We show two of our sensors at trade fairs, a 360 degree laser scanner and a lane-reading camera head, and today they only sit on a table.
We want a small mecanum wheel AGV, a demonstration robot that carries both and drives a printed route on the stand.

1. It drives forward, slides sideways and turns on the spot, at 0.4 m/s or more, on dry hall floors that slope up to 2 %.
2. Scanner: 106 x 106 x 114 mm, 0.8 kg, four M5 threads 10 mm deep on a 64 mm square in its base, sockets at its rear, 10 to 30 V, Ethernet. Its beam leaves 82 mm above the base. Nothing on the vehicle may stand in it.
3. Camera head: 70 x 70 x 49 mm, 15 to 30 V, RS-485. Its lens faces down, 104 mm above the floor, and sees 115 x 73 mm of it. It mounts by a 38.5 mm square side foot, 45 mm from the lens axis, with four M6 threads 9 mm deep on a 25 mm circle, 22 mm below its top.
4. It runs for 1.5 hours at 40 W on a 22.2 V lithium pack, the kind our stands already charge.
5. It fits a case of 450 x 430 x 250 mm and weighs at most 8 kg, so that one person can carry it.
6. Visitors lean on it: 200 N by hand on the deck beside the middle of any wheel, and 100 N down on the camera head.
7. An emergency stop can be struck from above with a flat hand. Either of its two contacts alone cuts the drives. The sensors stay live, only a separate start button restores drive, and the vehicle stops within 0.3 m.
8. One fitter can open it and work on every board with all leads plugged in.
9. We need five a year, at no more than EUR 2,500 each without the two sensors. A small contract machine shop builds them. There is no budget for moulds or dies, and one fitter does all assembly.

## Design

**What the visitors do to it**

The vehicle carries only its sensors, so its worst loads come from people. A 200 N lean beside a wheel is worst at the deck's edge there. With the wheels 318 mm apart and that edge 118 mm off the centreline, the near wheel takes 200 x (159 + 118) / 318 = 174 N. A quarter of a 7.2 kg vehicle adds 18 N. I size the wheel mounting for 192 N.

Driving asks little. Accelerating 7.2 kg at 0.5 m/s² takes 3.6 N and a 2 % slope 1.4 N. I allow 7 N for rolling losses when the vehicle slides sideways. That makes 12 N, or 12 x 0.05 / 4 = 0.15 N m at each 100 mm wheel. A brushed 37 mm gear motor gives 0.35 N m, with 1.0 peak. At 550 degrees a second the wheel rim moves at 0.48 m/s. Servo drives would hold speed better, but four of them would take most of the EUR 2,500. For the same reason I buy the mecanum wheels ready built.

**Fitting four motors, a camera and a scanner**

The camera must look down through the middle, so the scanner goes to the front. The body is 400 x 300 mm with cut corners, its floor 30 mm and its deck 95 mm above the ground. Each motor lies across the vehicle behind its wheel, and opposite motors end 18.4 mm apart. I would like the wheels flush with the body, but each would have to move in 33 mm and the motors would overlap by about 48 mm. So the wheels stand out of notches 32 mm deep, and the width over the hub bolts is 390 mm.

The gearbox is 37 mm across and the axle only 18 mm above the floor plate. On the axle's line the gearbox would cut 0.5 mm into the plate. Its shaft is 7 mm off centre, so I turn the offset to lift the motor, which leaves 6.5 mm.

A frame of aluminium profile would need a floor and panels as well, and more fitting. A folded tub in 2 mm 5052 is frame, floor and walls in one, made by laser, brake and welding. Four folded wheel wells are welded into it. They reach the deck's underside, so a hand beside a wheel presses straight down through a well. The deck is a lid with lips, held by six screws.

The battery could lie in the tub's rear bay, but the power board needs that place. It sits on the deck under a folded cover instead, where two screws and two straps free it. Its 22.2 V x 3 Ah = 66.6 Wh covers the 60 Wh asked.

**Keeping the wheel's load out of the gearbox**

The cheap way is to put the wheel on the motor's 6 mm shaft. The gearbox can't enter the wheel, so the wheel's middle would stand at least 18 mm beyond the shaft's boss. That bends the shaft to 192 x 18 / 21.2 = 163 MPa, and the small gearbox carries the rest.

I give each wheel its own axle in two 6802 ball bearings, 21 mm apart in a milled 6061 block. The wheel's middle lies 35.5 mm outside the outer bearing, which therefore takes 192 x 56.5 / 21 = 517 N, against a static rating of about 1.1 kN. The axle's 13 mm shank sees 192 x 33 / 216 = 29 MPa, which is little for C45.

One bore holds both bearings, so they line up from one set-up. They sit between its shoulder and a circlip. A 1.5 mm shim under the circlip touches the outer ring alone and keeps the circlip's lugs off the turning inner ring. An Oldham coupling rated at 1.7 N m passes the torque and lets gearbox and axle lie slightly out of line.

The block's 30 mm nose enters a hole in the wheel well. Two screws draw the block against the well, then four from below hold it to the floor.

**A camera that gets knocked**

The head hangs 45 mm in front of its foot, over a 97 mm square opening. Its post stands on a tongue at the opening's edge, with screws 55 mm from the lens axis. A 100 N knock on the head's front edge, 35 mm beyond that axis, brings 100 x 90 = 9,000 N mm there. I count only the strip of sheet under the post; less four holes, it is 20.3 mm wide. The 2 mm deck alone would see 9,000 / 13.5 = 667 MPa, and 5052-H32 yields near 190. A 3 mm U-shaped stiffener glued below makes 5 mm, and the stress falls to 9,000 / 84.6 = 106 MPa. A thicker deck would do it too, but would add mass over the whole lid.

A printed duct joins the opening to the floor. It keeps leads and board lamps out of the camera's view. At its foot the view is 115 x 74 / 104 = 82 mm long, taken as a cone from the lens, inside 97 mm.

The scanner stands on a 16 mm plinth, so its window starts 166.5 mm above the ground and clears the camera head's top at 153 mm. Plinth, post, duct and battery plug holder are printed in nylon powder. Five a year would never repay a mould, and the process allows ribs and hollows without supports.

**Stopping, wiring and opening**

From the front right the scanner would hide a stop button at the deck's left edge, so a second one stands at the right edge. Both are upright, with more than 50 mm clear round their axes at the height of the latched head. A lead under the deck puts them in series: one contact of each drops a relay and the other turns off a transistor in series with it. The sensors are fed ahead of both. The relay holds itself, so only the start button brings drive back. Motor brakes would cost four more parts. I do without them: after an emergency stop the vehicle coasts, for an estimated 0.2 m on the level.

The power board lies at the rear, a driver board at each side between its two motors, and the control board at the front. Each kind of lead has its own size of plug, so none fits where it would do harm.

Six leads join deck and tub. Short ones would force the fitter to unplug them or hold the deck in the air. I coil them in two service loops, before and behind the duct, clamped at both ends. The deck can then lie on two 50 mm blocks beside the tub with everything connected. Each lead has at least 440 mm between clamps and needs an estimated 385 mm.

Assembly runs from the tub outwards. The wells are welded in and the tub is coated. Nuts and standoffs are pressed in, then duct, panel parts and boards are fitted. Each motor is screwed into its block on the bench, and the block goes in with the boards in place. The deck is built up separately, plugged in on its blocks and screwed down. Axles, shims, circlips and wheels go in from outside, so a bearing can be changed without opening the deck.

**Check against the brief**

1. Motion: met by calculation at 22.2 V, 0.48 m/s, or 0.42 m/s under the cap in point 7, with 0.35 N m against 0.15 needed. At the very end of a charge it would be missed: at 18 V the speed would fall to about 0.48 x 18 / 22.2 = 0.39 m/s. So the controller ends the run at 19 V, at about 0.41 m/s; that the loaded motors still reach 0.4 m/s there must be measured. There is no suspension, so on an uneven floor one wheel can go light and the vehicle drifts. Wheel alignment also rests on the welded wells.
2. Scanner: mounting and beam are met. The M5 screws enter 7 of the 10 mm of thread. The pack's 18 to 25.2 V suits its 10 to 30 V, and its Ethernet lead runs to the control board. The beam's centre is 193 mm above the ground. In a wide arch the supply lead would rise to about 184 mm, where the beam's lower edge may touch it, and the Ethernet lead below it to about 175 mm. So both are drawn down before their P-clip under the deck is closed. They reach about 160 and 153 mm, below the window's foot at 166.5 mm.
3. Camera head: height and mounting are met: the lens face is 104 mm above the floor, and the M6 screws enter 8 of the 9 mm of thread. The same supply lies within its 15 to 30 V, and its RS-485 also goes to the control board. Hall light still enters round the head and under the floor, so reading is to be tested.
4. Run time: met on a fresh pack, 66.6 / 40 = 1.67 hours, if at most 6.6 Wh is left at 19 V, which is to be tested. An aged pack may fall short, and must be replaced once it gives less than 60 Wh down to 19 V. Whether the stands' chargers suit the vehicle's three-pin charging socket, at 2 A, is still to be asked of you.
5. Size: met with the wheels as drawn, about 406 x 390 x 225 mm in a case of 450 x 430 x 250 mm. Mass: the design estimate is 6.5 kg and a tally of the parts comes nearer 7.2 kg. Both are under 8 kg, to be weighed with the stronger wheels.
6. Deck load: missed at the wheels. Bearings and axle hold by calculation; the block's screws and the well's welds are to be tested. The wheels are listed for 15 kg, or 147 N, and a lean puts 192 N on one. That is over the rating and must be tested at standstill. A lean on a corner of the deck loads the wheel still more. A wheel can get at most the hand and the whole vehicle, at 8 kg 200 + 78 = 278 N, so all four must be listed for 29 kg; they may use up the 0.8 kg still free. Such a set has still to be found, and its hub and width fitted to the axle and the notch. At 278 N the outer bearing takes 278 x 56.5 / 21 = 748 N and the axle's shank sees 278 x 33 / 216 = 42 MPa, so both still hold; the screws and welds must be tested at that load. Camera head: the sheet holds at 106 MPa against about 190, as long as the glue makes one plate of deck and stiffener; the glue joint and the pull on the post's threaded inserts are to be tested.
7. Stop: reach is met. Contacts and restart follow from the circuit; they and the stopping distance are to be tested. Down a 2 % slope the estimated 0.2 m grows to about 0.3 m, which leaves no margin. So the controller caps the speed at 0.42 m/s, which gives about 0.3 x 0.42 / 0.48 = 0.26 m, or 0.26 x 8 / 7.2 = 0.29 m if the wheels bring the vehicle to 8 kg. Should the test still exceed 0.3 m, the motors need brakes and, with only 18.4 mm between opposite motors, a wider body; the case leaves 430 - 390 = 40 mm for it. From the front right, where the scanner hides the left button, the right one is in reach.
8. Service: met by layout, with lead lengths to be tried on the first vehicle.
9. Cost: not costed; parts and shop work must be priced against the EUR 2,500 before release. Brushed motors, catalogue wheels, folded sheet and printed parts without tooling all serve the aim. The assembly is laid out for one fitter, which the first build must show.

The model below still has the 15 kg wheels; I won't release it before the stronger ones are found and drawn in.

design.py (build123d, millimetres) builds the pieces and their assembly, and ends with product, the parts list, where each made piece names the folder of its shop programs. Its other words: bodies: what moves as one, the first standing still; joins: how the copies of a body hold; joints: a tree, each at 0 in the pose drawn; rolls: how it runs on the floor; cables: drawn only; order: each copy with the way it comes from, and how far; show: about six seconds of the product at work; along: threaded on before the wire is fixed; yearly: how many are made in a year; spec: the ratings, loads, sizes and flows of such a product; drives: what moves each axis. Part 1 of 3:

FILE: design.py
"""Mecanum wheel AGV that demonstrates a laser scanner and a lane-reading camera. x forward, y left, z up."""
import math

from build123d import *


LOW = Align.CENTER, Align.CENTER, Align.MIN
HIGH = Align.CENTER, Align.CENTER, Align.MAX
QUARTERS = [(1, -1), (-1, -1), (-1, 1), (1, 1)]  # front right, rear right, rear left, front left
CLEAR = {3: 3.4, 4: 4.5, 5: 5.5, 6: 6.6}  # clearance holes
CLINCH = {2.5: (4.2, 6.3, 1.5), 3: (4.2, 4.2, 0), 4: (5.4, 7.9, 2)}  # clinch nuts and standoffs: hole, body, height
LEAD_IN = 0.5

# Body
SHEET = 2
BEND = 2  # inside radius
FOLD = SHEET + BEND
LENGTH, WIDTH, CORNER = 400, 300, 40
FLOOR_Z, DECK_Z = 30, 95
WALL = DECK_Z - FLOOR_Z - SHEET
WHEELBASE, TRACK = 208, 318
NOTCH_L, NOTCH_D = 108, 32
NOTCH_Y = WIDTH / 2 - NOTCH_D
LIP, LIP_PLAY = 16, 0.5  # the play takes two bends and two coats
LIP_SCREW_DOWN, LIP_SCREW_Y, LIP_HOLE = 10, 81, 3.3
TUB_X, TUB_Y = LENGTH / 2 - SHEET - LIP_PLAY, WIDTH / 2 - SHEET - LIP_PLAY
SEAM = 0.1  # gap in a welded corner
RELIEF = 1  # bend reliefs leave a small opening at each folded corner
WELL_LEG = 31
WELL_TAB, WELL_TAB_PITCH = 12, 70
OPENING, OPENING_R = 97, 10
STIFFENER_T, STIFFENER_X, STIFFENER_W, STIFFENER_PLAY = 3, (-80, 40), 132, 1.5  # under the deck, round three sides of the opening
GROMMET_HOLE, GROMMET_BORE, GROMMET_D = 25, 19, 31  # the leads' plugs pass the bore
SCANNER_GROMMET, HEAD_GROMMET = (66, 80), (-8, 82)
START_AT = (-166, -79)
STOP_AT = (35, 133)
STOPS = [(*STOP_AT, 180), (STOP_AT[0], -STOP_AT[1], 0)]  # left and right, each turned so that its key points to the middle
STOP_HOLE, STOP_NOTCH = 16.2, (1.7, 9.8)  # IEC 60947-5-1 hole D16 with its key notch: wide, reach from the middle
PANEL_Z, SWITCH_Y, CHARGE_Y = 57, 60, -60  # in the rear wall
USB_AT, USB_DEEP = (LENGTH / 2 - 16, WIDTH / 2 - CORNER + 16), 14  # in the front left corner wall
BUTTON_HOLE, SWITCH_CUT = 12.2, (19.4, 13)

# Service loops of the deck's leads: a coil of a turn and a half before the light shield and one behind it, clamped at both ends
LOOP_X, LOOP_Y, LOOP_TOP = (56.5, 68), (-78, 30), 83  # the inner and the outer turn, the right and the left end, the upper runs
DECK_CLIP_Y, FLOOR_CLIP_Y = 48, -28
PARK_UP, PARK_ASIDE, PARK_BLOCKS = 60, 360, 50  # the deck is lifted, and laid on two blocks to the right of the vehicle
FRONT, REAR = 1, -1
BUNDLE = {FRONT: 10, REAR: 8}  # the P-clips close 0.8 under their three leads, which lie in circles of 10.8 and 8.8
CLIP_W, CLIP_T, CLIP_GAP = 10, 1.2, 0.2
P_CLIP_SCREW, P_CLIP_END, P_CLIP_HOLE = 8, 13, 4.4  # from the bundle's side
STUD_D, STUD_L = 4, 12  # flush clinch studs carry the deck's P-clips
BUTTON_LEAD, CLIP_BASE, CLIP_DOWN = 3.5, 13, 3.4  # a stuck-on clip grips one button's lead
START_CLIPS, STOP_CLIPS = [(-150, y) for y in (-15, 25)], [(-8, STOP_AT[1]), (-55, 88)]
PAIR_X = 90  # the lead between the two stop buttons crosses here, before the front loop
PAIR_CLIPS = [(PAIR_X, y) for y in (-60, 0, 60)]

# Battery under its cover
COVER_X, COVER_W, COVER_L, COVER_H = -115, 54, 180, 54
COVER_FOOT, COVER_SCREW_Y = 21, 101
BATTERY, BATTERY_Y = (43, 137, 43), -14
PAD = 3
STRAP_W, STRAP_T, STRAP_PITCH = 20, 1.5, 70
BATTERY_GROMMET = (COVER_X, 72)
XT30, XT30_PINS, XT30_NOSE, XT30_Z = (10.2, 5.2, 9), 5, 4.5, 110  # body of one half, pitch, nose, height of the joint
HOLDER, HOLDER_ARCH, HOLDER_SCREWS, HOLDER_PLAY, HOLDER_LEDGE = (48, 10, 13), (32, 3), 40, 0.3, 1.2  # bridges the grommet, and holds the lead's XT30

# Mecanum wheel and its hub, as sold: z runs outward from the wheel's middle plane
WHEEL_R = 50
ROLLERS, ROLLER_TILT = 9, 45
ROLLER_D, ROLLER_END_D, ROLLER_L = 19, 13, 46
ROLLER_CIRCLE = WHEEL_R - ROLLER_D / 2
CORE_D, CORE_L, CORE_PLAY, TUBE_D, TUBE_BORE, TUBE_COLLAR = 11, 48, 0.06, 5, 3.1, 6
TAB_SPAN, TAB_R, AXLE_HOLE = 50, 4.5, 3.2  # between the two tabs of a roller
SPACER_D, SPACER_L = 58, 44
SPACER_BORE = 36
WHEEL_FACE = SPACER_L / 2 + SHEET
TOOTH_ROOT, TOOTH_BACK, TAB_INNER, TAB_OUTER = (30, -8), (43, 0), 30, 45.5
BOLT_CIRCLE, BOLT_HOLE = 47.5, 5.3
PILOT, PILOT_PLAY, PILOT_L, HUB_BORE = 18, 0.1, 26, 10
HUB_T, HUB_TIP_R = 4, 6
HUB_RING_D, HUB_RING_BORE, HUB_RING_H = 21, 16, 1.5
HUB_KEY, KEY_IN_AXLE, KEY_IN_HUB = (16, 3), 1.8, 1.4  # DIN 6885 A: long, square; depths of the keyways

# Gear motor, by its data sheet
MOTOR_D = 37  # gearbox diameter
MOTOR_GEARS = 24  # gearbox length
MOTOR_CAN = 34.5  # motor diameter
MOTOR_CAN_L = 30.8  # motor length behind the gearbox
MOTOR_OFF = 7  # shaft from the gearbox's middle
MOTOR_SHAFT = 6  # shaft diameter
MOTOR_FLAT = 5.5  # shaft over its flat
MOTOR_SHAFT_L = 21  # shaft's end from the front
MOTOR_FLAT_L = 12  # length of the flat
MOTOR_BOSS = 12  # boss round the shaft, diameter
MOTOR_BOSS_H = 6  # boss height
MOTOR_RING = 31  # circle of the six M3 threads, diameter
MOTOR_CAP, MOTOR_ENCODER = 34, 13  # diameter and length of the cap over the encoder
MOTOR_THREAD, MOTOR_LEAD_AT = 3, (0, -MOTOR_OFF - MOTOR_CAP / 2, -MOTOR_GEARS - MOTOR_CAN_L - 6)

# Wheel axle in two spaced bearings, which take the wheel's load and thrust; z runs outward from the wheel well's inner face
WELL_Y = NOTCH_Y - SHEET
AXLE_UP = WHEEL_R - FLOOR_Z - SHEET  # above the floor plate
AXLE_BEARING = BEARING_BORE, BEARING_D, BEARING_W = 15, 24, 5  # 6802
INNER_BEARING_Z, BEARING_SPAN = -16, 21
OUTER_BEARING_Z = INNER_BEARING_Z + BEARING_SPAN
JOURNAL_PRESS, SEAT_PLAY, HUB_PLAY = 0.01, 0.01, 0.01  # k5 journals, H7 seat, g6 under the hub
COLLAR_D, SHANK_D, AXLE_LEAD, UNDERCUT = 17, 13, 0.3, (1, 0.2)  # the undercut at a ground shoulder: wide, deep
HUB_Z = TRACK / 2 - WELL_Y + WHEEL_FACE - PILOT_L
AXLE_END = HUB_Z + PILOT_L + HUB_T - 0.5  # short of the hub's face, so that the centre screw clamps the hub
HUB_KEY_Z = HUB_Z + 2 + HUB_KEY[0] / 2
CENTRE_TAP, CENTRE_DRILL = 13, 16  # depths
END_WASHER, CENTRE_SCREW_L = (4.3, 12, 3), 14  # bore, across, thick: the washer bridges the hub's bore
CENTRE_ANGLE, WHEEL_CENTRE, MOTOR_CENTRE = 60, (6.7, 4.3, 3.2), (4.25, 2, 4.3)  # DIN 332 D M4 and A 2 x 4.25: mouth, bore, its depth
CENTRE_ROOM, CENTRE_SUNK = 9, 3.5  # the motor's end is sunk under the tenon's root, and clears the grinder's centre and the motor's shaft
SHIM_T, SHIM_PLAY = 1.5, 0.1  # between the outer bearing's outer ring and the circlip
CIRCLIP_T, CIRCLIP_LUG, CIRCLIP_B, CIRCLIP_HOLE, CIRCLIP_GAP = 1.2, 4.4, 2.6, 2, 5.2  # DIN 472, 24 x 1.2
SHIM_Z = OUTER_BEARING_Z + BEARING_W
GROOVE_D, GROOVE_W, GROOVE_Z = 25.2, 1.3, SHIM_Z + SHIM_T

# Bearing block: its nose is a pilot in the wheel well, and a recess in its back is one for the gearbox
MOTOR_BACK, MOTOR_PILOT, MOTOR_PLAY = 39, 1.5, 0.1
BLOCK_W, BLOCK_H, BLOCK_L, BLOCK_R, CHAMBER_D = 40, 48, MOTOR_BACK + MOTOR_PILOT, 2, 21.5
NOSE_D, NOSE_L, WELL_PLAY = 30, 15, 0.4
SADDLE_BACK, SADDLE_W, SADDLE_UP = 22, 22, 14.5  # a way for cables
MOTOR_WALL, MOTOR_SINK = 3.3, 6.5  # under the motor screws' heads, and round them
MOTOR_SCREWS = [(MOTOR_RING / 2 * math.cos(math.radians(a)), MOTOR_OFF + MOTOR_RING / 2 * math.sin(math.radians(a))) for a in (30, 90, 150)]
FOOT_SCREWS, FOOT_TAP, FOOT_DRILL, FLOOR_HOLE = [(x, back) for x in (-15, 15) for back in (7, 33)], 8, 9.5, 5
WELL_SCREWS = [(x, 24) for x in (-12, 12)]

# Oldham coupling, which floats and passes torque alone; z runs from the gearbox's face
OLDHAM_D, OLDHAM_Z, OLDHAM_HUB, OLDHAM_DISC, OLDHAM_GAP = 19, 7, 7.5, 7.6, 0.2
TENON_W, TENON_H, TENON_D, TENON_PLAY = 4, 3, 14.5, 0.05
SHAFT_ROOM = 7  # round the motor shaft's end, in the disc
SET_SCREW_L, SET_SCREW_Z = 5, 11
SET_SCREWS = [((0, 1, 0), MOTOR_FLAT - MOTOR_SHAFT / 2), ((1, 0, 0), MOTOR_SHAFT / 2)]  # on the flat and beside it: side, tip from the axis
DISC_Z = OLDHAM_Z + OLDHAM_HUB + OLDHAM_GAP
AXLE_FACE = DISC_Z + OLDHAM_DISC + OLDHAM_GAP - MOTOR_BACK

# Main switch, stop button and charging socket, by their data sheets
SWITCH_L = 21  # rim length, in front of the panel
SWITCH_W = 15  # rim width
SWITCH_RIM = 2  # rim thickness
SWITCH_CUT_L = 19.2  # cut-out length
SWITCH_CUT_W = 13  # cut-out width
SWITCH_PANEL_MIN = 0.8  # thinnest panel
SWITCH_PANEL_MAX = 2.5  # thickest panel
SWITCH_DEPTH = 12.5  # body depth behind the panel's front, without the tabs
SWITCH_TILT = 10  # tilt of the rocker to either side
SWITCH_TAB_W = 4.8  # width of the push-on tabs
SWITCH_TAB_L = 7.5  # length of the tabs
SWITCH_TABS = [[0, 0], [7, 0]]  # tabs' places, x and y
STOP_D = 16  # threaded body in the hole
STOP_COLLAR = 20  # collar diameter
STOP_COLLAR_H = 5  # collar height
STOP_HEAD = 30  # mushroom head diameter
STOP_HEAD_H = 14  # head height
STOP_RISE = 27  # head's top above the panel, without a key
STOP_TRAVEL = 4  # travel to the latch
STOP_KEY_D = 0  # lock barrel in the head, 0 for twist release
STOP_PANEL = 2  # panel thickness that it is drawn for
STOP_MAX_PANEL = 3.5  # thickest panel
STOP_NUT = 20  # fixing ring diameter
STOP_NUT_H = 4  # fixing ring height
STOP_DEEP = 28  # depth behind the panel's front, without solder tabs
STOP_BLOCK_W = 8.8  # width of one contact block
STOP_BLOCK_L = 17.8  # length of the contact blocks
STOP_BLOCKS = 2  # contact blocks side by side
STOP_SCREW = 0  # head of a terminal screw, turned from behind (0: solder tabs)
STOP_TERM_W = 2.8  # solder tab's width (0: screw terminals)
STOP_TERM_T = 0.5  # solder tab's thickness
STOP_TERM_L = 6  # solder tab's length
CHARGE_RING = 3  # pins on the circle
CHARGE_MID = 0  # pins in the middle, 0 or 1
CHARGE_PC = 5.4  # pins' circle
CHARGE_PIND = 1  # pin diameter
CHARGE_THREAD = 12  # thread, pitch 1 mm
CHARGE_FRONT = 9.5  # from the panel's back to the front end
CHARGE_FLANGE = 15  # flange diameter
CHARGE_FT = 2  # flange thickness
CHARGE_REAR = 12  # diameter behind the flange
CHARGE_BACK = 6.5  # from the panel's back to the insert's end
CHARGE_CUP = 3.5  # length of the solder cups
CHARGE_L = 19.5  # length overall
CHARGE_INSIDE = 9.6  # bore for the plug
CHARGE_NUT = 14  # nut across flats
CHARGE_NUTT = 2  # nut thickness

# Laser scanner on its plinth; a cushion is size, bow of its sides, corner radius
SCANNER_X, SCANNER_H = 141, 114
PLINTH, PLINTH_H, PLINTH_WALL = (102, 4, 22), 16, 3
SCANNER_Z = DECK_Z + PLINTH_H
SCANNER_SCREWS, SCANNER_THREAD = 64, 10
PEG_D, PEG_HOLE, PLINTH_PEGS = 4, 4.6, 80
SCANNER_BODY, SCANNER_TIER, SCANNER_CAP = (106, 5, 24), (86, 4, 15), (74, 5.5, 14)
SCANNER_SEAM, SCANNER_SHOULDER = (32, 21, 15), (51, 43, 37)  # heights at the rear, middle and front
TIER_X, TIER_Z, CAP_Z, CAP_RIM = 5, 55.5, 103, 4.5
WINDOW_D, WINDOW_TOP_D, WINDOW_WALL = 69, 66, 2
ROTOR_D, ROTOR_SHAFT, ROTOR_TURN = 58, 12, -82
LAMP_L = 23
SCANNER_KEY = (16, 26, 12)  # y, z, diameter
WINDOW_SEAM, BASE_NOTCH = (1, 0.6), (14, 5, 3)  # round the window's foot: wide, deep; under each corner of the base: long, deep, high
LINK_LAMP, LINK_LAMP_PITCH, LINK_LAMP_Z = 2.5, 5, 27  # two, over the network socket
SOCKET_PITCH, SCANNER_SOCKET_Z = 20, 14.5
SOCKET_D, SOCKET_L, SOCKET_NECK = 12, 14.5, 6.5  # M12 x 1 connectors, IEC 61076-2-101
PLUG_NUT_D, PLUG_NUT_L, PLUG_D, PLUG_ARM = 15, 11, 12, 15
M12_INSERT, M12_BORE, M12_SLEEVE, M12_KEY = 8.1, 8.4, 10, 1.4
NETWORK_SOCKET_L, NETWORK_FLOOR = 8.5, 0.5
A_CODE, D_CODE = (45,), (135, 225)  # where the keys stand: supply and read head, Ethernet
SCANNER_ELBOW, HEAD_ELBOW = 18, 42
SENSOR_CABLE = 5

# Read head on its post
HEAD, HEAD_H, HEAD_Z = (70, 3, 8), 49, 104
HEAD_RING, HEAD_GLASS = 5.5, 62
HEAD_FOOT, HEAD_FOOT_X, HEAD_FOOT_DOWN, HEAD_CIRCLE, HEAD_THREAD = 38.5, -45, 22, 25, 9  # the head's foot: four M6
HEAD_SOCKET_DOWN = 16
FOOT_RIB, FOOT_BOSS, FOOT_POCKET = 2, 10, 6  # the foot is cored out between its rim and the bosses of its threads
HEAD_DIMPLE = (22, 1.5)  # beside the keypad: y, diameter
KEYPAD, KEY, KEY_PITCH, INDICATORS = (33, 25), (13, 6.5), 13, (6, 45, 4)
POST_T, POST_SEAT, POST_SCREWS, POST_PEGS = 15, 8, 26, 10
POST_AXIS = HEAD_Z + HEAD_H - HEAD_FOOT_DOWN - DECK_Z
POST_SCREW_X = -55

# Light shield round the camera's view
SHIELD_WALL, SHIELD_PLAY = 2, 0.5
SHIELD = OPENING + 2 * SHIELD_WALL
SHIELD_SCREWS, SHIELD_BOSS = (64, 112), 9

# Boards, and on each its sockets: kind, x, y, turn
BOARD_T, STANDOFF, BOARD_HOLE, BOARD_EDGE, BOARD_R = 1.6, 6, 3.2, 5, 3
BOARD_Z = FLOOR_Z + STANDOFF
POWER_BOARD, POWER_X = (60, 96), -160
DRIVER_BOARD, DRIVER_Y = (76, 56), 104
CONTROL_BOARD, CONTROL_X = (60, 120), 160
SOCKETS = {"VH2": (7.9, 8.5, 9.4, 16.5), "VH3": (11.8, 8.5, 9.4, 16.5), "PH4": (9.9, 4.5, 6, 8),  # JST: long, wide, high, high when mated
           **{f"XH{ways}": (2.5 * ways + 2.4, 5.8, 7, 9.8) for ways in (3, 4, 5, 6, 7, 8, 10)}}
SOCKET_WALL, SOCKET_FLOOR, SOCKET_RIB = 0.8, 2.2, 0.8
JACK, JACK_MOUTH = (21.4, 16, 13.5), (15, 11.7, 8)  # RJ45, IEC 60603-7
JACK_Y, RJ45_OUT = 20, 22  # the board lies so that its jack faces the gap between the front motors
JACK_PEGS = [(10.95, 11.43, 3.25), (14, 15.5, 1.63)]  # behind its mouth, pitch, hole
VH_PITCH, VH_OFF, VH_HOLE = 3.96, 0.55, 1.7
FUSE_AT, FUSE_PINS, FUSE_HOLE = (-24, 2), (3.4, 9.92), 1.78
PACK_AT, PACK_HOLE = (-13, -4), 1.8  # the XT30 on the power board
# Each kind of lead has a size of plug of its own, so that none fits where it would do harm
POWER_SOCKETS = {"J2": ("VH3", -24, 22, 90), "J3": ("XH8", 23, -5, 90), "J4": ("XH3", -25, -30, 90),
                 "J5": ("VH2", 24, 30, 90), "J6": ("VH2", 24, -30, 90), "J7": ("XH7", 14.5, -30, 90)}
DRIVER_SOCKETS = {"J1": ("VH2", 0, 20, 0), "J2": ("XH6", 31, -6, 90), "J3": ("XH6", -31, -6, 90), "J4": ("XH10", 0, -22, 0)}
CONTROL_SOCKETS = {"J1": ("XH7", -24, -36, 90), "J2": ("XH10", 0, 54, 0), "J3": ("XH10", 0, -54, 0),
                   "J4": ("XH5", -24, -14, 90), "J5": ("XH4", -24, 3.5, 90), "J7": ("PH4", 25, 3, 90)}
BOARDS = [(Pos(POWER_X, 0, BOARD_Z), POWER_BOARD, POWER_SOCKETS), (Pos(0, DRIVER_Y, BOARD_Z), DRIVER_BOARD, DRIVER_SOCKETS),
          (Pos(0, -DRIVER_Y, BOARD_Z) * Rot(0, 0, 180), DRIVER_BOARD, DRIVER_SOCKETS), (Pos(CONTROL_X, -JACK_Y, BOARD_Z), CONTROL_BOARD, CONTROL_SOCKETS)]


def facing(at, way, x_dir=None):
    """A place whose z points the given way."""
    return Plane(at, x_dir=x_dir, z_dir=way).location


def board_holes(size):
    return [(i * (size[0] / 2 - BOARD_EDGE), j * (size[1] / 2 - BOARD_EDGE)) for i, j in QUARTERS]


STANDOFFS = [(place * Pos(*hole)).position for place, size, _ in BOARDS for hole in board_holes(size)]
BLOCK_SCREWS = [(i * WHEELBASE / 2 + x, j * (WELL_Y - back)) for i, j in QUARTERS for x, back in FOOT_SCREWS]
P_CLIP_STUDS, P_CLIP_SCREWS = ([(end * (x + BUNDLE[end] / 2 + P_CLIP_SCREW), y) for end in BUNDLE] for x, y in zip(LOOP_X, (DECK_CLIP_Y, FLOOR_CLIP_Y)))
LIP_SCREWS = [((i * LENGTH / 2, j * LIP_SCREW_Y), (i, 0, 0)) for i, j in QUARTERS] + [((0, j * WIDTH / 2), (0, j, 0)) for j in (-1, 1)]
LAMPS = [Pos(TIER_X, 0) * Rot(0, 0, turn) for turn in (0, -90)]
LINK_LAMPS = [facing((-SCANNER_BODY[0] / 2, SOCKET_PITCH + j * LINK_LAMP_PITCH / 2, LINK_LAMP_Z), (-1, 0, 0)) for j in (-1, 1)]
HEAD_SCREWS = [(HEAD_CIRCLE / 2 * math.cos(k * math.pi / 2), HEAD_CIRCLE / 2 * math.sin(k * math.pi / 2)) for k in range(4)]


# Shapes that several pieces share

def bend_section(angle=90):
    """Section through a bend: the sheet arrives along +x, lying on y = 0, and turns toward +y."""
    with BuildSketch() as section:
        with BuildLine():
            outside, inside = CenterArc((0, FOLD), FOLD, -90, angle), CenterArc((0, FOLD), BEND, -90, angle)
            Line(outside @ 0, inside @ 0)
            Line(outside @ 1, inside @ 1)
        make_face()
    return section.sketch


def flange(width, height, left=0, right=0):
    """A square bend and its leg: the sheet arrives along +x, lying on z = 0, and turns up. The leg may overhang the bend."""
    with BuildPart() as part:
        extrude(Plane.XZ * bend_section(), amount=width / 2, both=True)
        with Locations((FOLD - SHEET / 2, (left - right) / 2, FOLD)):
            Box(SHEET, width + left + right, height - FOLD, align=LOW)
    return part.part


def cushion(size, bow, radius, inset=0):
    """A square with bowed sides and round corners."""
    half, corner = size / 2 - inset, size / 2 - inset - bow
    with BuildSketch() as outline:
        with BuildLine():
            for turn in range(0, 360, 90):
                ThreePointArc(*[Vector(p).rotate(Axis.Z, turn) for p in ((corner, -corner), (half, 0), (corner, corner))])
        make_face()
        fillet(outline.vertices(), radius - inset)
    return outline.sketch


def drilled(diameter, depth):
    """The room of a blind hole that runs down from z = 0 and ends in the drill's point."""
    with BuildPart() as hole:
        Cylinder(diameter / 2, depth, align=HIGH)
        with Locations((0, 0, -depth)):
            Cone(0, diameter / 2, diameter / 2 / math.tan(math.radians(59)), align=HIGH)
    return hole.part


# Body

def make_tub():
    """Floor with eight walls; its underside lies on z = 0."""
    x, y = TUB_X - FOLD, TUB_Y - FOLD
    cut = x + y - (LENGTH / 2 + WIDTH / 2 - CORNER - FOLD * math.sqrt(2))
    mitre = RELIEF + BEND * math.tan(math.pi / 8) - SEAM / 2
    with BuildPart() as tub:
        with BuildSketch() as floor:
            Rectangle(2 * x, 2 * y)
            chamfer(floor.vertices(), cut)
            with GridLocations(WHEELBASE, WIDTH, 2, 2):
                RectangleRounded(NOTCH_L, 2 * NOTCH_D, BEND, mode=Mode.SUBTRACT)
                with GridLocations(WELL_TAB_PITCH, 0, 2, 1):
                    Rectangle(WELL_TAB + 2 * SEAM, 2 * (NOTCH_D + SHEET + SEAM), mode=Mode.SUBTRACT)
            RectangleRounded(SHIELD + 2 * SHIELD_PLAY, SHIELD + 2 * SHIELD_PLAY, OPENING_R + SHIELD_WALL, mode=Mode.SUBTRACT)
            with GridLocations(*SHIELD_SCREWS, 2, 2):
                Circle(CLEAR[3] / 2, mode=Mode.SUBTRACT)
            with Locations(*BLOCK_SCREWS):
                Circle(FLOOR_HOLE / 2, mode=Mode.SUBTRACT)
            with Locations(*[(p.X, p.Y) for p in STANDOFFS]):
                Circle(CLINCH[3][0] / 2, mode=Mode.SUBTRACT)
            with Locations(*P_CLIP_SCREWS):
                Circle(CLINCH[4][0] / 2, mode=Mode.SUBTRACT)
        extrude(amount=SHEET)
        with PolarLocations(x, 2):  # front and rear walls end under the bends of the deck's lips
            add(flange(2 * (y - cut - RELIEF), WALL - BEND, mitre, mitre))
        with PolarLocations(y, 2, 90):
            add(flange(WHEELBASE - NOTCH_L - 2 * (SHEET + SEAM), WALL - BEND))
        slant = cut * math.sqrt(2) - 2 * RELIEF
        tip = (CORNER * math.sqrt(2) - slant) / 2
        for i, j in QUARTERS:  # corner walls carry the deck
            with Locations(Location((i * (x - cut / 2), j * (y - cut / 2)), math.degrees(math.atan2(j, i)))):
                add(flange(slant, WALL, *((tip, mitre) if i == j else (mitre, tip))))
        with Locations(*[facing((*at, DECK_Z - FLOOR_Z - LIP_SCREW_DOWN), way) for at, way in LIP_SCREWS]):
            Cylinder(CLINCH[2.5][0] / 2, 3 * SHEET, align=HIGH, mode=Mode.SUBTRACT)
        with Locations(facing((*USB_AT, PANEL_Z - FLOOR_Z), (1, 1, 0))):
            Cylinder(BUTTON_HOLE / 2, 3 * SHEET, mode=Mode.SUBTRACT)  # USB socket
        with BuildSketch(Plane.YZ.offset(-TUB_X)):  # charging socket and main switch
            with Locations((CHARGE_Y, PANEL_Z - FLOOR_Z)):
                Circle(BUTTON_HOLE / 2)
            with Locations((SWITCH_Y, PANEL_Z - FLOOR_Z)):
                Rectangle(*SWITCH_CUT)
        extrude(amount=SHEET, mode=Mode.SUBTRACT)
    return tub.part


def make_wheel_well():
    """Three walls of a wheel notch; z is the axle, and the motor's side lies on z = 0."""
    height, flat = WALL - SHEET, NOTCH_L - 2 * BEND
    middle = height / 2 - AXLE_UP
    with BuildPart() as well:
        with BuildSketch():
            with Locations((0, middle)):
                Rectangle(flat, height)
            with Locations((0, -AXLE_UP)), GridLocations(WELL_TAB_PITCH, 0, 2, 1):
                Rectangle(WELL_TAB, 2 * SHEET)
            Circle((NOSE_D + WELL_PLAY) / 2, mode=Mode.SUBTRACT)  # locates the bearing block
            with Locations(*WELL_SCREWS):
                Circle(CLEAR[4] / 2, mode=Mode.SUBTRACT)
        extrude(amount=SHEET)
        with Locations((0, middle)), PolarLocations(flat / 2, 2):
            add(flange(height, WELL_LEG))
        chamfer(well.edges().filter_by(Axis.X).group_by(Axis.Z)[-1].group_by(Axis.Y)[-1], 1.5)  # clears the bend of the deck's lip
    return well.part


def post_tongue():
    """Reaches into the opening, under the post's whole foot."""
    with BuildSketch() as tongue, Locations((HEAD_FOOT_X, 0)):
        Rectangle(POST_T, HEAD_FOOT, align=(Align.MAX, Align.CENTER))
    return tongue.sketch


def post_holes():
    with BuildSketch() as holes, Locations((POST_SCREW_X, 0)):
        with GridLocations(0, POST_SCREWS, 1, 2):
            Circle(CLEAR[4] / 2)
        with GridLocations(0, POST_PEGS, 1, 2):
            Circle(PEG_HOLE / 2)
    return holes.sketch


def tongue_roots(sketch, x):
    return sketch.vertices().filter_by(lambda v: abs(v.X - x) < 0.01 and abs(v.Y) < HEAD_FOOT / 2 + 0.01)


def make_deck():
    """Lid with four lips; its top lies on z = 0."""
    side = WHEELBASE - NOTCH_L
    with BuildPart() as deck:
        with BuildSketch() as top:
            Rectangle(LENGTH, WIDTH)
            chamfer(top.vertices(), CORNER)
            Rectangle(LENGTH - 2 * FOLD, WIDTH, mode=Mode.INTERSECT)
            with GridLocations(WHEELBASE, WIDTH, 2, 2):
                RectangleRounded(NOTCH_L, 2 * NOTCH_D, BEND, mode=Mode.SUBTRACT)
            with GridLocations(0, WIDTH, 1, 2):
                Rectangle(side, 2 * FOLD, mode=Mode.SUBTRACT)
            RectangleRounded(OPENING, OPENING, OPENING_R, mode=Mode.SUBTRACT)
            add(post_tongue())
            fillet(tongue_roots(top, -OPENING / 2), BEND)
            add(post_holes(), mode=Mode.SUBTRACT)
            with Locations((SCANNER_X, 0)):
                with GridLocations(SCANNER_SCREWS, SCANNER_SCREWS, 2, 2):
                    Circle(CLEAR[5] / 2, mode=Mode.SUBTRACT)
                with GridLocations(0, PLINTH_PEGS, 1, 2):
                    Circle(PEG_HOLE / 2, mode=Mode.SUBTRACT)
            with Locations((COVER_X, 0)), GridLocations(0, 2 * COVER_SCREW_Y, 1, 2):
                Circle(CLINCH[4][0] / 2, mode=Mode.SUBTRACT)
            with Locations((COVER_X, BATTERY_Y)), GridLocations(BATTERY[0] + STRAP_T, STRAP_PITCH, 2, 2):
                RectangleRounded(STRAP_T + 1, STRAP_W + 2, 1, mode=Mode.SUBTRACT)
            with Locations(SCANNER_GROMMET, HEAD_GROMMET, BATTERY_GROMMET):
                Circle(GROMMET_HOLE / 2, mode=Mode.SUBTRACT)
            with Locations(BATTERY_GROMMET), GridLocations(HOLDER_SCREWS, 0, 2, 1):
                Circle(CLEAR[3] / 2, mode=Mode.SUBTRACT)
            with Locations(P_CLIP_STUDS[0]):
                Circle(STUD_D / 2, mode=Mode.SUBTRACT)
            with Locations(START_AT):
                Circle(BUTTON_HOLE / 2, mode=Mode.SUBTRACT)
            with Locations(*[Location((x, y), turn) for x, y, turn in STOPS]):
                Circle(STOP_HOLE / 2, mode=Mode.SUBTRACT)
                Rectangle(*STOP_NOTCH, align=(Align.CENTER, Align.MIN), mode=Mode.SUBTRACT)
        extrude(amount=-SHEET)
        with Locations(Rot(180, 0, 0)):
            with PolarLocations(LENGTH / 2 - FOLD, 2):
                add(flange(WIDTH - 2 * CORNER, LIP))
            with PolarLocations(WIDTH / 2 - FOLD, 2, 90):
                add(flange(side, LIP))
        with Locations(*[facing((*at, -LIP_SCREW_DOWN), way) for at, way in LIP_SCREWS]):
            Cylinder(LIP_HOLE / 2, SHEET, align=HIGH, mode=Mode.SUBTRACT)
    return deck.part


def make_deck_stiffener():
    """A U that carries the read head's moment past the opening; its top lies on z = 0."""
    (rear, front), half = STIFFENER_X, SHIELD / 2 + STIFFENER_PLAY
    with BuildPart() as stiffener:
        with BuildSketch() as outline:
            with Locations(((rear + front) / 2, 0)):
                Rectangle(front - rear, STIFFENER_W)
            RectangleRounded(2 * half, 2 * half, OPENING_R + SHIELD_WALL, mode=Mode.SUBTRACT)
            fillet(outline.vertices().filter_by(lambda v: abs(v.Y) > half + 1), 6)
            add(post_tongue())
            fillet(tongue_roots(outline, -half), BEND)
            add(post_holes(), mode=Mode.SUBTRACT)
            with Locations(P_CLIP_STUDS[1]):
                Circle(STUD_D / 2, mode=Mode.SUBTRACT)
        extrude(amount=-STIFFENER_T)
    return stiffener.part


def make_battery_cover():
    """Box open below, with a foot at each end; it stands on z = 0."""
    wide, long = COVER_W - 2 * FOLD, COVER_L - 2 * FOLD
    lap, butt = RELIEF + FOLD, RELIEF + BEND - SEAM
    with BuildPart() as cover:
        with Locations((0, 0, COVER_H)):
            Box(wide, long, SHEET, align=HIGH)
            with Locations(Rot(180, 0, 0)):
                with PolarLocations(wide / 2, 2):
                    add(flange(long - 2 * RELIEF, COVER_H, lap, lap))
                with PolarLocations(long / 2, 2, 90):
                    add(flange(wide - 2 * RELIEF, COVER_H - FOLD, butt, butt))
        for turn in (90, 270):
            with Locations(Rot(0, 0, turn) * facing((COVER_L / 2 - SHEET, 0, FOLD), (1, 0, 0), (0, 0, -1))):
                add(flange(COVER_W - 2 * (SHEET + SEAM), COVER_FOOT + SHEET))
        with GridLocations(0, 2 * COVER_SCREW_Y, 1, 2):
            Cylinder(CLEAR[4] / 2, SHEET, align=LOW, mode=Mode.SUBTRACT)
    return cover.part


def make_battery_pad():
    with BuildPart() as pad:
        with BuildSketch():
            RectangleRounded(BATTERY[0] - 3, BATTERY[1], 3)
        extrude(amount=PAD)
    return pad.part


def make_plug_holder():
    """A bridge over the battery's grommet; it stands on z = 0. The plug sits on a ledge at each end of its pocket, and the lead goes in from the side."""
    seat = XT30_Z - XT30[2] - DECK_Z
    with BuildPart() as holder:
        with BuildSketch():
            RectangleRounded(*HOLDER[:2], 2)
        extrude(amount=HOLDER[2])
        Box(HOLDER_ARCH[0], HOLDER[1], HOLDER_ARCH[1], align=LOW, mode=Mode.SUBTRACT)
        with Locations((0, 0, seat)):
            Box(XT30[0] + HOLDER_PLAY, XT30[1] + HOLDER_PLAY, HOLDER[2], align=LOW, mode=Mode.SUBTRACT)
        chamfer(holder.faces().sort_by(Axis.Z)[-1].edges(), LEAD_IN)
        with Locations((0, -(XT30[1] + HOLDER_PLAY) / 2)):
            Box(XT30[0] - 2 * HOLDER_LEDGE, HOLDER[1], HOLDER[2], align=(Align.CENTER, Align.MIN, Align.MIN), mode=Mode.SUBTRACT)
        with GridLocations(HOLDER_SCREWS, 0, 2, 1):
            Cylinder(2, 7, align=LOW, mode=Mode.SUBTRACT)  # heat-set inserts M3
    return holder.part


def make_bearing_block():
    """z is the axle. The block lies against the wheel well on z = 0, with its nose through it."""
    seat, pilot = (BEARING_D + SEAT_PLAY) / 2, (MOTOR_D + MOTOR_PLAY) / 2
    with BuildPart() as block:
        with BuildSketch(), Locations((0, BLOCK_H / 2 - AXLE_UP)):
            RectangleRounded(BLOCK_W, BLOCK_H, BLOCK_R)
        extrude(amount=-BLOCK_L)
        Cylinder(NOSE_D / 2, NOSE_L, align=LOW)
        Hole(CHAMBER_D / 2)
        with Locations((0, 0, NOSE_L)):  # one H7 seat for both 6802 bearings, between its shoulder and a circlip
            Cylinder(seat, NOSE_L - INNER_BEARING_Z, align=HIGH, mode=Mode.SUBTRACT)
        chamfer(block.edges().group_by(Axis.Z)[-1], LEAD_IN)
        with Locations((0, 0, GROOVE_Z)):
            Cylinder(GROOVE_D / 2, GROOVE_W, align=LOW, mode=Mode.SUBTRACT)
        with Locations((0, MOTOR_OFF, -BLOCK_L)):
            Cylinder(pilot, MOTOR_PILOT, align=LOW, mode=Mode.SUBTRACT)
            Cone(pilot + LEAD_IN, pilot, LEAD_IN, align=LOW, mode=Mode.SUBTRACT)
        with Locations(*MOTOR_SCREWS):
            Hole(CLEAR[3] / 2)
            Cylinder(MOTOR_SINK / 2, MOTOR_BACK - MOTOR_WALL, align=HIGH, mode=Mode.SUBTRACT)
        with Locations((0, SADDLE_UP, -SADDLE_BACK)):
            Box(BLOCK_W, BLOCK_H, SADDLE_W, align=(Align.CENTER, Align.MIN, Align.CENTER), mode=Mode.SUBTRACT)
        with Locations(*WELL_SCREWS):
            Cylinder(2, SADDLE_BACK, align=HIGH, mode=Mode.SUBTRACT)  # M4
        with Locations(*[facing((x, -AXLE_UP, -back), (0, -1, 0)) for x, back in FOOT_SCREWS]):
            Cylinder(2, FOOT_TAP, align=HIGH, mode=Mode.SUBTRACT)  # M4
            add(drilled(3.3, FOOT_DRILL), mode=Mode.SUBTRACT)
    return block.part


def make_bearing_shim():
    """Bears on the outer ring alone, as the block's shoulder does, and keeps the circlip's lugs off the inner ring."""
    with BuildPart() as shim:
        Cylinder((BEARING_D - SHIM_PLAY) / 2, SHIM_T, align=LOW)
        Hole(CHAMBER_D / 2)
    return shim.part


def centre_depth(mouth):
    """From a centre's mouth to the tip of its cone."""
    return mouth / 2 / math.tan(math.radians(CENTRE_ANGLE / 2))


def centre_hole(mouth, bore, depth):
    """The room of a centre that runs down from z = 0."""
    with BuildPart() as hole:
        Cone(0, mouth / 2, centre_depth(mouth), align=HIGH)
        add(drilled(bore, depth))
    return hole.part


def axle_steps(stock=0):
    """Diameter, start and end of the axle's steps, from the motor's side; stock lies on the three that are ground."""
    journal, seat = BEARING_BORE + JOURNAL_PRESS + stock, HUB_BORE - HUB_PLAY + stock
    places = [AXLE_FACE - TENON_H, AXLE_FACE, INNER_BEARING_Z + BEARING_W, OUTER_BEARING_Z, SHIM_Z, HUB_Z, AXLE_END]
    return list(zip((TENON_D, journal, COLLAR_D, journal, SHANK_D, seat), places, places[1:]))


def axle_undercuts():
    """Diameter and start of the undercut at each ground shoulder."""
    wide, deep = UNDERCUT
    return [(BEARING_BORE - 2 * deep, INNER_BEARING_Z + BEARING_W - wide), (BEARING_BORE - 2 * deep, OUTER_BEARING_Z), (HUB_BORE - 2 * deep, HUB_Z)]


def make_wheel_axle():
    """Its tenon lies in the coupling's disc, a bearing is pressed against each side of its collar, and a key drives the hub. It has a centre in each end."""
    with BuildPart() as axle:
        for diameter, start, end in axle_steps():
            with Locations((0, 0, start)):
                Cylinder(diameter / 2, end - start, align=LOW)
        rims = axle.edges().filter_by(GeomType.CIRCLE).group_by(Axis.Z)
        chamfer([rims[k].sort_by(SortBy.RADIUS)[-1] for k in (0, 4, 6)], AXLE_LEAD)
        chamfer(rims[1].sort_by(SortBy.RADIUS)[-1], UNDERCUT[1])
        for diameter, start in axle_undercuts():
            with BuildSketch(Plane.XY.offset(start)):
                Circle(COLLAR_D / 2)
                Circle(diameter / 2, mode=Mode.SUBTRACT)
            extrude(amount=UNDERCUT[0], mode=Mode.SUBTRACT)
        with Locations((0, 0, AXLE_FACE)), GridLocations(TENON_W + TENON_D, 0, 2, 1):
            Box(TENON_D, TENON_D, TENON_H, align=HIGH, mode=Mode.SUBTRACT)
        with Locations(Pos(0, 0, AXLE_FACE - TENON_H) * Rot(180, 0, 0)):
            Cylinder(CENTRE_ROOM / 2, CENTRE_SUNK, align=HIGH, mode=Mode.SUBTRACT)
            with Locations((0, 0, -CENTRE_SUNK)):
                add(centre_hole(*MOTOR_CENTRE), mode=Mode.SUBTRACT)
        with BuildSketch(Plane((0, HUB_BORE / 2 - KEY_IN_AXLE, HUB_KEY_Z), x_dir=(0, 0, 1), z_dir=(0, 1, 0))):
            SlotOverall(*HUB_KEY)
        extrude(amount=HUB_KEY[1], mode=Mode.SUBTRACT)
        with Locations((0, 0, AXLE_END)):
            Cylinder(2, CENTRE_TAP, align=HIGH, mode=Mode.SUBTRACT)  # M4
            add(drilled(3.3, CENTRE_DRILL), mode=Mode.SUBTRACT)
            add(centre_hole(*WHEEL_CENTRE), mode=Mode.SUBTRACT)
    return axle.part


def make_plinth():
    with BuildPart() as plinth:
        extrude(cushion(*PLINTH), amount=PLINTH_H)
        chamfer(plinth.edges().group_by(Axis.Z)[-1], LEAD_IN)
        with BuildSketch():  # hollow below, with ribs and bosses
            add(cushion(*PLINTH, PLINTH_WALL))
            with GridLocations(SCANNER_SCREWS, 0, 2, 1):
                Rectangle(PLINTH_WALL, PLINTH[0], mode=Mode.SUBTRACT)
            with GridLocations(0, SCANNER_SCREWS, 1, 2):
                Rectangle(PLINTH[0], PLINTH_WALL, mode=Mode.SUBTRACT)
            with GridLocations(SCANNER_SCREWS, SCANNER_SCREWS, 2, 2):
                Circle(7, mode=Mode.SUBTRACT)
            with GridLocations(0, PLINTH_PEGS, 1, 2):
                Circle(PEG_D, mode=Mode.SUBTRACT)
        extrude(amount=PLINTH_H - PLINTH_WALL, mode=Mode.SUBTRACT)
        with GridLocations(SCANNER_SCREWS, SCANNER_SCREWS, 2, 2):
            Cylinder(CLEAR[5] / 2, PLINTH_H, align=LOW, mode=Mode.SUBTRACT)
        with GridLocations(0, PLINTH_PEGS, 1, 2):
            Cylinder(PEG_D / 2, SHEET, align=HIGH)
        chamfer(plinth.edges().group_by(Axis.Z)[0], LEAD_IN)
    return plinth.part


def make_head_post():
    """The read head's foot seats on x = 0: four M6 on a 25 circle."""
    with BuildPart() as post:
        Box(POST_T, HEAD_FOOT, POST_AXIS + HEAD_FOOT / 2, align=(Align.MAX, Align.CENTER, Align.MIN))
        fillet(post.edges().filter_by(Axis.X).group_by(Axis.Z)[-1], 2)
        with Locations(*[facing((-POST_T, y, POST_AXIS + z), (-1, 0, 0)) for y, z in HEAD_SCREWS]):
            CounterBoreHole(CLEAR[6] / 2, 5.25, POST_T - POST_SEAT)
        with Locations((POST_SCREW_X - HEAD_FOOT_X, 0)):
            with GridLocations(0, POST_SCREWS, 1, 2):
                Cylinder(2.5, 10, align=LOW, mode=Mode.SUBTRACT)  # heat-set inserts M4
            with GridLocations(0, POST_PEGS, 1, 2):
                Cylinder(PEG_D / 2, SHEET + STIFFENER_T, align=HIGH)
        chamfer(post.edges().group_by(Axis.Z)[0], LEAD_IN)
    return post.part


def make_light_shield():
    """Duct from the deck down through the floor, whose underside is z = 0."""
    with BuildPart() as shield:
        with BuildSketch():
            RectangleRounded(SHIELD, SHIELD, OPENING_R + SHIELD_WALL)
        extrude(amount=WALL - SHIELD_PLAY)
        chamfer(shield.edges().group_by(Axis.Z)[0], LEAD_IN)
        with BuildSketch(Plane.XY.offset(SHEET)):  # bosses for heat-set inserts M3
            with GridLocations(SHIELD_SCREWS[0], 0, 2, 1):
                SlotCenterToCenter(SHIELD_SCREWS[1], SHIELD_BOSS, rotation=90)
        extrude(amount=SHIELD_BOSS)
        with Locations((0, 0, SHEET)), GridLocations(*SHIELD_SCREWS, 2, 2):
            Cylinder(2, 7, align=LOW, mode=Mode.SUBTRACT)
        with Locations((-SHIELD / 2, 0, WALL - SHIELD_PLAY)):  # notch for the stiffener's tongue
            Box(2 * SHIELD_WALL, HEAD_FOOT + 2 * STIFFENER_PLAY, STIFFENER_T, align=HIGH, mode=Mode.SUBTRACT)
        with BuildSketch():
            RectangleRounded(OPENING, OPENING, OPENING_R)
        extrude(amount=WALL, mode=Mode.SUBTRACT)
    return shield.part


# Bought: mecanum wheel, hub and coupling

def tab_outline(reach):
    """A roller's tab beyond its bend, which ends on y = 0: it tapers to a round end about the axle."""
    centre = Vector(ROLLER_CIRCLE, reach)
    touch = []
    for x, way in ((TAB_INNER, -1), (TAB_OUTER, 1)):
        out = Vector(x, 0) - centre
        touch.append(centre + out.normalized().rotate(Axis.Z, way * math.degrees(math.acos(TAB_R / out.length))) * TAB_R)
    with BuildSketch() as tab:
        with BuildLine():
            Polyline(touch[0], (TAB_INNER, 0), (TAB_OUTER, 0), touch[1])
            ThreePointArc(touch[1], centre + (0, TAB_R), touch[0])
        make_face()
        with Locations(centre):
            Circle(AXLE_HOLE / 2, mode=Mode.SUBTRACT)
    return tab.sketch


def make_wheel_plate_right():
    """Star of nine teeth; its inner face lies on z = 0 and the tabs turn down, square to the rollers."""
    tilt = math.radians(ROLLER_TILT)
    axle_y, axle_z = TAB_SPAN / 2 * math.sin(tilt), TAB_SPAN / 2 * math.cos(tilt) - SPACER_L / 2
    setback = BEND * math.tan(tilt / 2)
    bend_y = axle_y + axle_z / math.tan(tilt) - setback
    reach = -axle_z / math.sin(tilt) - setback
    tooth = [TOOTH_ROOT, TOOTH_BACK, (TAB_OUTER, bend_y), (TAB_INNER, bend_y)]
    with BuildPart() as tab:
        extrude(Plane((TAB_INNER, bend_y, SHEET), x_dir=(0, 1, 0), z_dir=(-1, 0, 0)) * bend_section(ROLLER_TILT), amount=TAB_OUTER - TAB_INNER, dir=(1, 0, 0))
        root = (0, bend_y + BEND * math.sin(tilt), BEND * (math.cos(tilt) - 1))
        extrude(Plane(root, x_dir=(1, 0, 0), z_dir=(0, math.sin(tilt), math.cos(tilt))) * tab_outline(reach), amount=SHEET)
    with BuildPart() as plate:
        with BuildSketch():
            Polygon(*[Vector(p).rotate(Axis.Z, k * 360 / ROLLERS) for k in range(ROLLERS) for p in tooth], align=None)
            Circle(PILOT / 2, mode=Mode.SUBTRACT)
            with PolarLocations(BOLT_CIRCLE / 2, 6):
                Circle(BOLT_HOLE / 2, mode=Mode.SUBTRACT)
        extrude(amount=SHEET)
        with PolarLocations(0, ROLLERS):
            add(tab.part)
    return plate.part


def make_wheel_plate_left():
    with BuildPart() as plate:
        add(make_wheel_plate_right())
        mirror(about=Plane.XZ, mode=Mode.REPLACE)
    return plate.part


def make_wheel_spacer():
    with BuildPart() as spacer:
        Cylinder(SPACER_D / 2, SPACER_L)
        Hole(SPACER_BORE / 2)
        chamfer(spacer.edges().filter_by(GeomType.CIRCLE), LEAD_IN)
        with PolarLocations(BOLT_CIRCLE / 2, 6):
            Hole(BOLT_HOLE / 2)
    return spacer.part


def make_hub():
    """Three-cornered flange that seats on z = 0, with a pilot in the wheel and a keyed bore."""
    with BuildPart() as hub:
        with BuildSketch() as outline:
            RegularPolygon(BOLT_CIRCLE / 2 + 2 * HUB_TIP_R, 3)
            fillet(outline.vertices(), HUB_TIP_R)
            with PolarLocations(BOLT_CIRCLE / 2, 3):
                Circle(BOLT_HOLE / 2, mode=Mode.SUBTRACT)
        extrude(amount=HUB_T)
        Cylinder((PILOT - PILOT_PLAY) / 2, PILOT_L, align=HIGH)
        Hole(HUB_BORE / 2)
        chamfer(hub.edges().group_by(Axis.Z)[0], AXLE_LEAD)
        with BuildSketch(Plane.XY.offset(-PILOT_L)):
            Rectangle(HUB_KEY[1] + 0.02, HUB_BORE / 2 + KEY_IN_HUB, align=(Align.CENTER, Align.MIN))
        extrude(amount=PILOT_L + HUB_T, mode=Mode.SUBTRACT)
        with BuildSketch(Plane.XY.offset(HUB_T)):
            Circle(HUB_RING_D / 2)
            Circle(HUB_RING_BORE / 2, mode=Mode.SUBTRACT)
        extrude(amount=HUB_RING_H)
    return hub.part


def make_coupling_hub():
    """On the motor's D shaft, with its tenon along x."""
    with BuildPart() as hub:
        with BuildSketch(Plane.XY.offset(OLDHAM_Z)):
            Circle(OLDHAM_D / 2)
        extrude(amount=OLDHAM_HUB + TENON_H)
        with Locations((0, 0, OLDHAM_Z + OLDHAM_HUB)), GridLocations(0, TENON_W + OLDHAM_D, 1, 2):
            Box(OLDHAM_D, OLDHAM_D, TENON_H, align=LOW, mode=Mode.SUBTRACT)
        Hole(MOTOR_SHAFT / 2)
        chamfer(hub.edges().group_by(Axis.Z)[0], AXLE_LEAD)
        with Locations(*[facing((0, 0, SET_SCREW_Z), side) for side, _ in SET_SCREWS]):
            Cylinder(2, OLDHAM_D, align=LOW, mode=Mode.SUBTRACT)  # M4
    return hub.part


def make_coupling_disc():
    """A slot in each face, square to the other."""
    with BuildPart() as disc:
        Cylinder(OLDHAM_D / 2, OLDHAM_DISC, align=LOW)
        Hole(SHAFT_ROOM / 2)
        Box(OLDHAM_D, TENON_W + TENON_PLAY, TENON_H, align=LOW, mode=Mode.SUBTRACT)
        with Locations((0, 0, OLDHAM_DISC)):
            Box(TENON_W + TENON_PLAY, OLDHAM_D, TENON_H, align=HIGH, mode=Mode.SUBTRACT)
        mouths = disc.edges().filter_by(GeomType.LINE).group_by(Axis.Z)
        chamfer(mouths[0] + mouths[-1], AXLE_LEAD)
    return disc.part


def make_roller_tyre():
    """Its arc keeps the wheel's outline on a circle."""
    with BuildPart() as tyre:
        with BuildSketch(Plane.XZ):
            with BuildLine():
                tread = ThreePointArc((ROLLER_END_D / 2, -ROLLER_L / 2), (ROLLER_D / 2, 0), (ROLLER_END_D / 2, ROLLER_L / 2))
                Polyline(tread @ 1, (CORE_D / 2, ROLLER_L / 2), (CORE_D / 2, -ROLLER_L / 2), tread @ 0)
            make_face()
        revolve(axis=Axis.Z)
        fillet(tyre.edges().filter_by(GeomType.CIRCLE).filter_by(lambda e: abs(e.radius - ROLLER_END_D / 2) < 0.01), 0.5)
    return tyre.part


def make_roller_core():
    with BuildPart() as core:
        Cylinder(CORE_D / 2, CORE_L)
        Hole((TUBE_D + CORE_PLAY) / 2)
    return core.part

def make_distance_tube():
    with BuildPart() as tube:
        Cylinder(TUBE_D / 2, TAB_SPAN)
        with Locations(Pos(), Rot(180, 0, 0)), Locations((0, 0, TAB_SPAN / 2)):
            Cylinder(TUBE_COLLAR / 2, (TAB_SPAN - CORE_L) / 2 - 0.2, align=HIGH)
        Hole(TUBE_BORE / 2)
    return tube.part


# Boards

def bare_board(size, table):
    with BuildPart() as board:
        with BuildSketch():
            RectangleRounded(*size, BOARD_R)
            with Locations(*board_holes(size)):
                Circle(BOARD_HOLE / 2, mode=Mode.SUBTRACT)
            for kind, x, y, turn in table.values():
                if kind.startswith("VH"):
                    with Locations(Location((x, y), turn) * Pos(0, VH_OFF)), GridLocations(VH_PITCH, 0, int(kind[2:]), 1):
                        Circle(VH_HOLE / 2, mode=Mode.SUBTRACT)
        extrude(amount=BOARD_T)
    return board.part


def make_power_board():
    with BuildPart() as board:
        add(bare_board(POWER_BOARD, POWER_SOCKETS))
        with Locations(FUSE_AT), GridLocations(*FUSE_PINS, 2, 2):  # holder of a mini blade fuse
            Hole(FUSE_HOLE / 2)
        with Locations(PACK_AT), GridLocations(XT30_PINS, 0, 2, 1):
            Hole(PACK_HOLE / 2)
    return board.part


def make_driver_board():
    return bare_board(DRIVER_BOARD, DRIVER_SOCKETS)


def make_control_board():
    with BuildPart() as board:
        add(bare_board(CONTROL_BOARD, CONTROL_SOCKETS))
        for behind, pitch, diameter in JACK_PEGS:
            with Locations((behind - CONTROL_BOARD[0] / 2, JACK_Y)), GridLocations(0, pitch, 1, 2):
                Hole(diameter / 2)
    return board.part


# Bought: laser scanner, with its base on z = 0

def scanner_block(heights, inset=0):
    """The scanner's body up to a face that falls from the rear to the front."""
    reach = SCANNER_BODY[0] / 2 + 2
    with BuildPart() as block:
        extrude(cushion(*SCANNER_BODY, inset), amount=TIER_Z)
        with BuildSketch(Plane.XZ):
            with BuildLine():
                top = ThreePointArc(*zip((-reach, 0, reach), heights))
                Polyline(top @ 1, (reach, SCANNER_H), (-reach, SCANNER_H), top @ 0)
            make_face()
        extrude(amount=reach, both=True, mode=Mode.SUBTRACT)
    return block.part


def make_scanner_base():
    with BuildPart() as base:
        add(scanner_block(SCANNER_SEAM))
        chamfer(base.faces().sort_by(Axis.Z)[0].edges(), 2)
        with BuildSketch(Plane.YZ.offset(-SCANNER_BODY[0] / 2)):  # land for the connectors
            with Locations((0, SCANNER_SOCKET_Z)):
                SlotCenterToCenter(2 * SOCKET_PITCH, 18)
        extrude(amount=8)
        with GridLocations(SCANNER_SCREWS, SCANNER_SCREWS, 2, 2):
            Cylinder(2.5, SCANNER_THREAD, align=LOW, mode=Mode.SUBTRACT)
        long, deep, high = BASE_NOTCH
        corner = (Rot(0, 0, 45) * cushion(*SCANNER_BODY)).bounding_box().max.X
        with PolarLocations(corner, 4, 45):
            Box(2 * deep, long, high, align=LOW, mode=Mode.SUBTRACT)
        with Locations(*LINK_LAMPS):
            add(make_scanner_link_lamp(), mode=Mode.SUBTRACT)
    return base.part


def make_scanner_link_lamp():
    with BuildPart() as lamp:
        Cylinder(LINK_LAMP / 2, 4, align=HIGH)
    return lamp.part


def scanner_tier():
    with BuildPart() as tier:
        extrude(Pos(0, 0, SCANNER_SEAM[0]) * cushion(*SCANNER_TIER), amount=TIER_Z - SCANNER_SEAM[0])
        fillet(tier.faces().sort_by(Axis.Z)[-1].edges(), 3)
    return tier.part


def lamp_room():
    """What the lamp in the front left corner takes of the housing's upper tier."""
    with BuildPart() as room:
        with Locations(Rot(0, 0, 45) * Pos(SCANNER_TIER[0] / 2 + 1.5, 0, TIER_Z - 5)):
            Box(15, LAMP_L, 6, align=(Align.MIN, Align.CENTER, Align.MIN))
    return room.part


def make_scanner_housing():
    with BuildPart() as housing:
        add(scanner_block(SCANNER_SHOULDER))
        fillet(housing.faces().sort_by(Axis.Z)[-1].edges(), 4)
        with Locations((TIER_X, 0)):
            add(scanner_tier())
        fillet(housing.edges(Select.NEW), 2)  # the tier blends into the shoulder
        add(scanner_block(SCANNER_SEAM, -1), mode=Mode.SUBTRACT)
        with Locations(*LAMPS):
            add(lamp_room(), mode=Mode.SUBTRACT)
        with Locations((0, 0, TIER_Z)):
            Cylinder(ROTOR_SHAFT / 2 + 0.03, ROTOR_SHAFT + 1, align=HIGH, mode=Mode.SUBTRACT)
        with BuildSketch(Plane.XY.offset(TIER_Z)):  # seam round the window's foot
            Circle(WINDOW_D / 2 + WINDOW_SEAM[0])
            Circle(WINDOW_D / 2, mode=Mode.SUBTRACT)
        extrude(amount=-WINDOW_SEAM[1], mode=Mode.SUBTRACT)
        with BuildSketch(Plane.YZ.offset(SCANNER_BODY[0] / 2 - 2)):  # menu key
            with Locations(SCANNER_KEY[:2]):
                Circle(SCANNER_KEY[2] / 2)
                Circle(SCANNER_KEY[2] / 2 - 1, mode=Mode.SUBTRACT)
        extrude(amount=3, mode=Mode.SUBTRACT)
    return housing.part


def make_scanner_lamp():
    with BuildPart() as lamp:
        add(scanner_tier())
        add(lamp_room(), mode=Mode.INTERSECT)
        with Locations(Rot(0, 0, 45) * Pos(SCANNER_TIER[0] / 2, 0, TIER_Z - 2)):  # a groove parts its two lights
            Box(LAMP_L, 1.2, 3, align=(Align.MIN, Align.CENTER, Align.MIN), mode=Mode.SUBTRACT)
    return lamp.part


def make_scanner_window():
    with BuildPart() as window:
        with Locations((0, 0, TIER_Z)):
            Cone(WINDOW_D / 2, WINDOW_TOP_D / 2, CAP_Z - TIER_Z, align=LOW)
            Cone(WINDOW_D / 2 - WINDOW_WALL, WINDOW_TOP_D / 2 - WINDOW_WALL, CAP_Z - TIER_Z, align=LOW, mode=Mode.SUBTRACT)
    return window.part


def make_scanner_cap():
    reach, crown = 0.65 * SCANNER_CAP[0], SCANNER_H - CAP_Z - CAP_RIM
    ball = (reach**2 + crown**2) / (2 * crown)
    with BuildPart() as cap:
        extrude(Pos(0, 0, CAP_Z) * cushion(*SCANNER_CAP), amount=SCANNER_H - CAP_Z + 1)
        with Locations((0, 0, SCANNER_H - ball)):
            Sphere(ball, rotation=(0, 90, 0), mode=Mode.INTERSECT)
        fillet(cap.faces().sort_by(Axis.Z)[-1].edges(), 3.5)
        fillet(cap.faces().sort_by(Axis.Z)[0].edges(), 1.5)
    return cap.part


def make_scanner_rotor():
    high = CAP_Z - TIER_Z - 3
    with BuildPart() as rotor:
        with Locations((0, 0, TIER_Z + 1)):
            Cylinder(ROTOR_SHAFT / 2, ROTOR_SHAFT + 1, align=HIGH)
            Cylinder(ROTOR_D / 2, high, align=LOW)
            with GridLocations(ROTOR_D, 0, 2, 1):  # flats for the light column and the lens
                Box(6, ROTOR_D, high, align=LOW, mode=Mode.SUBTRACT)
        with Locations(facing((3 - ROTOR_D / 2, 0, TIER_Z + 0.6 * high), (-1, 0, 0))):
            Cylinder(10, 3, align=HIGH, mode=Mode.SUBTRACT)
    return rotor.part


def make_scanner_light_column():
    with BuildPart() as column:
        with Locations((ROTOR_D / 2 - 3, 0, TIER_Z + 3)):
            Box(3, 16, CAP_Z - TIER_Z - 7, align=(Align.MIN, Align.CENTER, Align.MIN))
    return column.part


# Bought: read head, with its optical face on z = 0

def indicator_room():
    with BuildPart() as room:
        with Locations((HEAD[0] / 2, 0, HEAD_H)):
            Box(*INDICATORS, align=(Align.MAX, Align.CENTER, Align.MAX))
    return room.part


def head_body():
    with BuildPart() as body:
        extrude(Pos(0, 0, HEAD_RING) * cushion(*HEAD), amount=HEAD_H - HEAD_RING)
        fillet(body.faces().sort_by(Axis.Z)[-1].edges(), 3.5)
    return body.part


def make_head_housing():
    with BuildPart() as housing:
        add(head_body())
        add(indicator_room(), mode=Mode.SUBTRACT)
        foot = Plane.YZ.offset(HEAD_FOOT_X).shift_origin((HEAD_FOOT_X, 0, HEAD_H - HEAD_FOOT_DOWN))
        with BuildSketch(foot):
            RectangleRounded(HEAD_FOOT, HEAD_FOOT, 2)
        extrude(amount=15)
        with BuildSketch(foot), Locations(*HEAD_SCREWS):
            Circle(3)
        extrude(amount=HEAD_THREAD, mode=Mode.SUBTRACT)
        with BuildSketch(foot):  # pockets between the rim, a ring through the four bosses, and the diagonal ribs
            Rectangle(HEAD_FOOT - 2 * FOOT_RIB, HEAD_FOOT - 2 * FOOT_RIB)
            Circle((HEAD_CIRCLE + FOOT_RIB) / 2, mode=Mode.SUBTRACT)
            with PolarLocations(0, 2, 45, 180):
                Rectangle(2 * HEAD_FOOT, FOOT_RIB, mode=Mode.SUBTRACT)
            Circle((HEAD_CIRCLE - FOOT_RIB) / 2)
            with Locations(*HEAD_SCREWS):
                Circle(FOOT_BOSS / 2, mode=Mode.SUBTRACT)
        extrude(amount=FOOT_POCKET, mode=Mode.SUBTRACT)
        with BuildSketch(Plane.XZ.offset(-HEAD[0] / 2)), Locations((0, HEAD_H - HEAD_SOCKET_DOWN)):  # land for the connectors
            SlotCenterToCenter(2 * SOCKET_PITCH, 18)
        extrude(amount=5)
        with BuildSketch(Plane.XY.offset(HEAD_H)):  # keypad with two keys
            RectangleRounded(*KEYPAD, 2)
            with GridLocations(KEY_PITCH, 0, 2, 1):
                SlotOverall(*KEY, rotation=90, mode=Mode.SUBTRACT)
            with Locations((0, -HEAD_DIMPLE[0])):
                Circle(HEAD_DIMPLE[1] / 2)
        extrude(amount=-0.6, mode=Mode.SUBTRACT)
    return housing.part
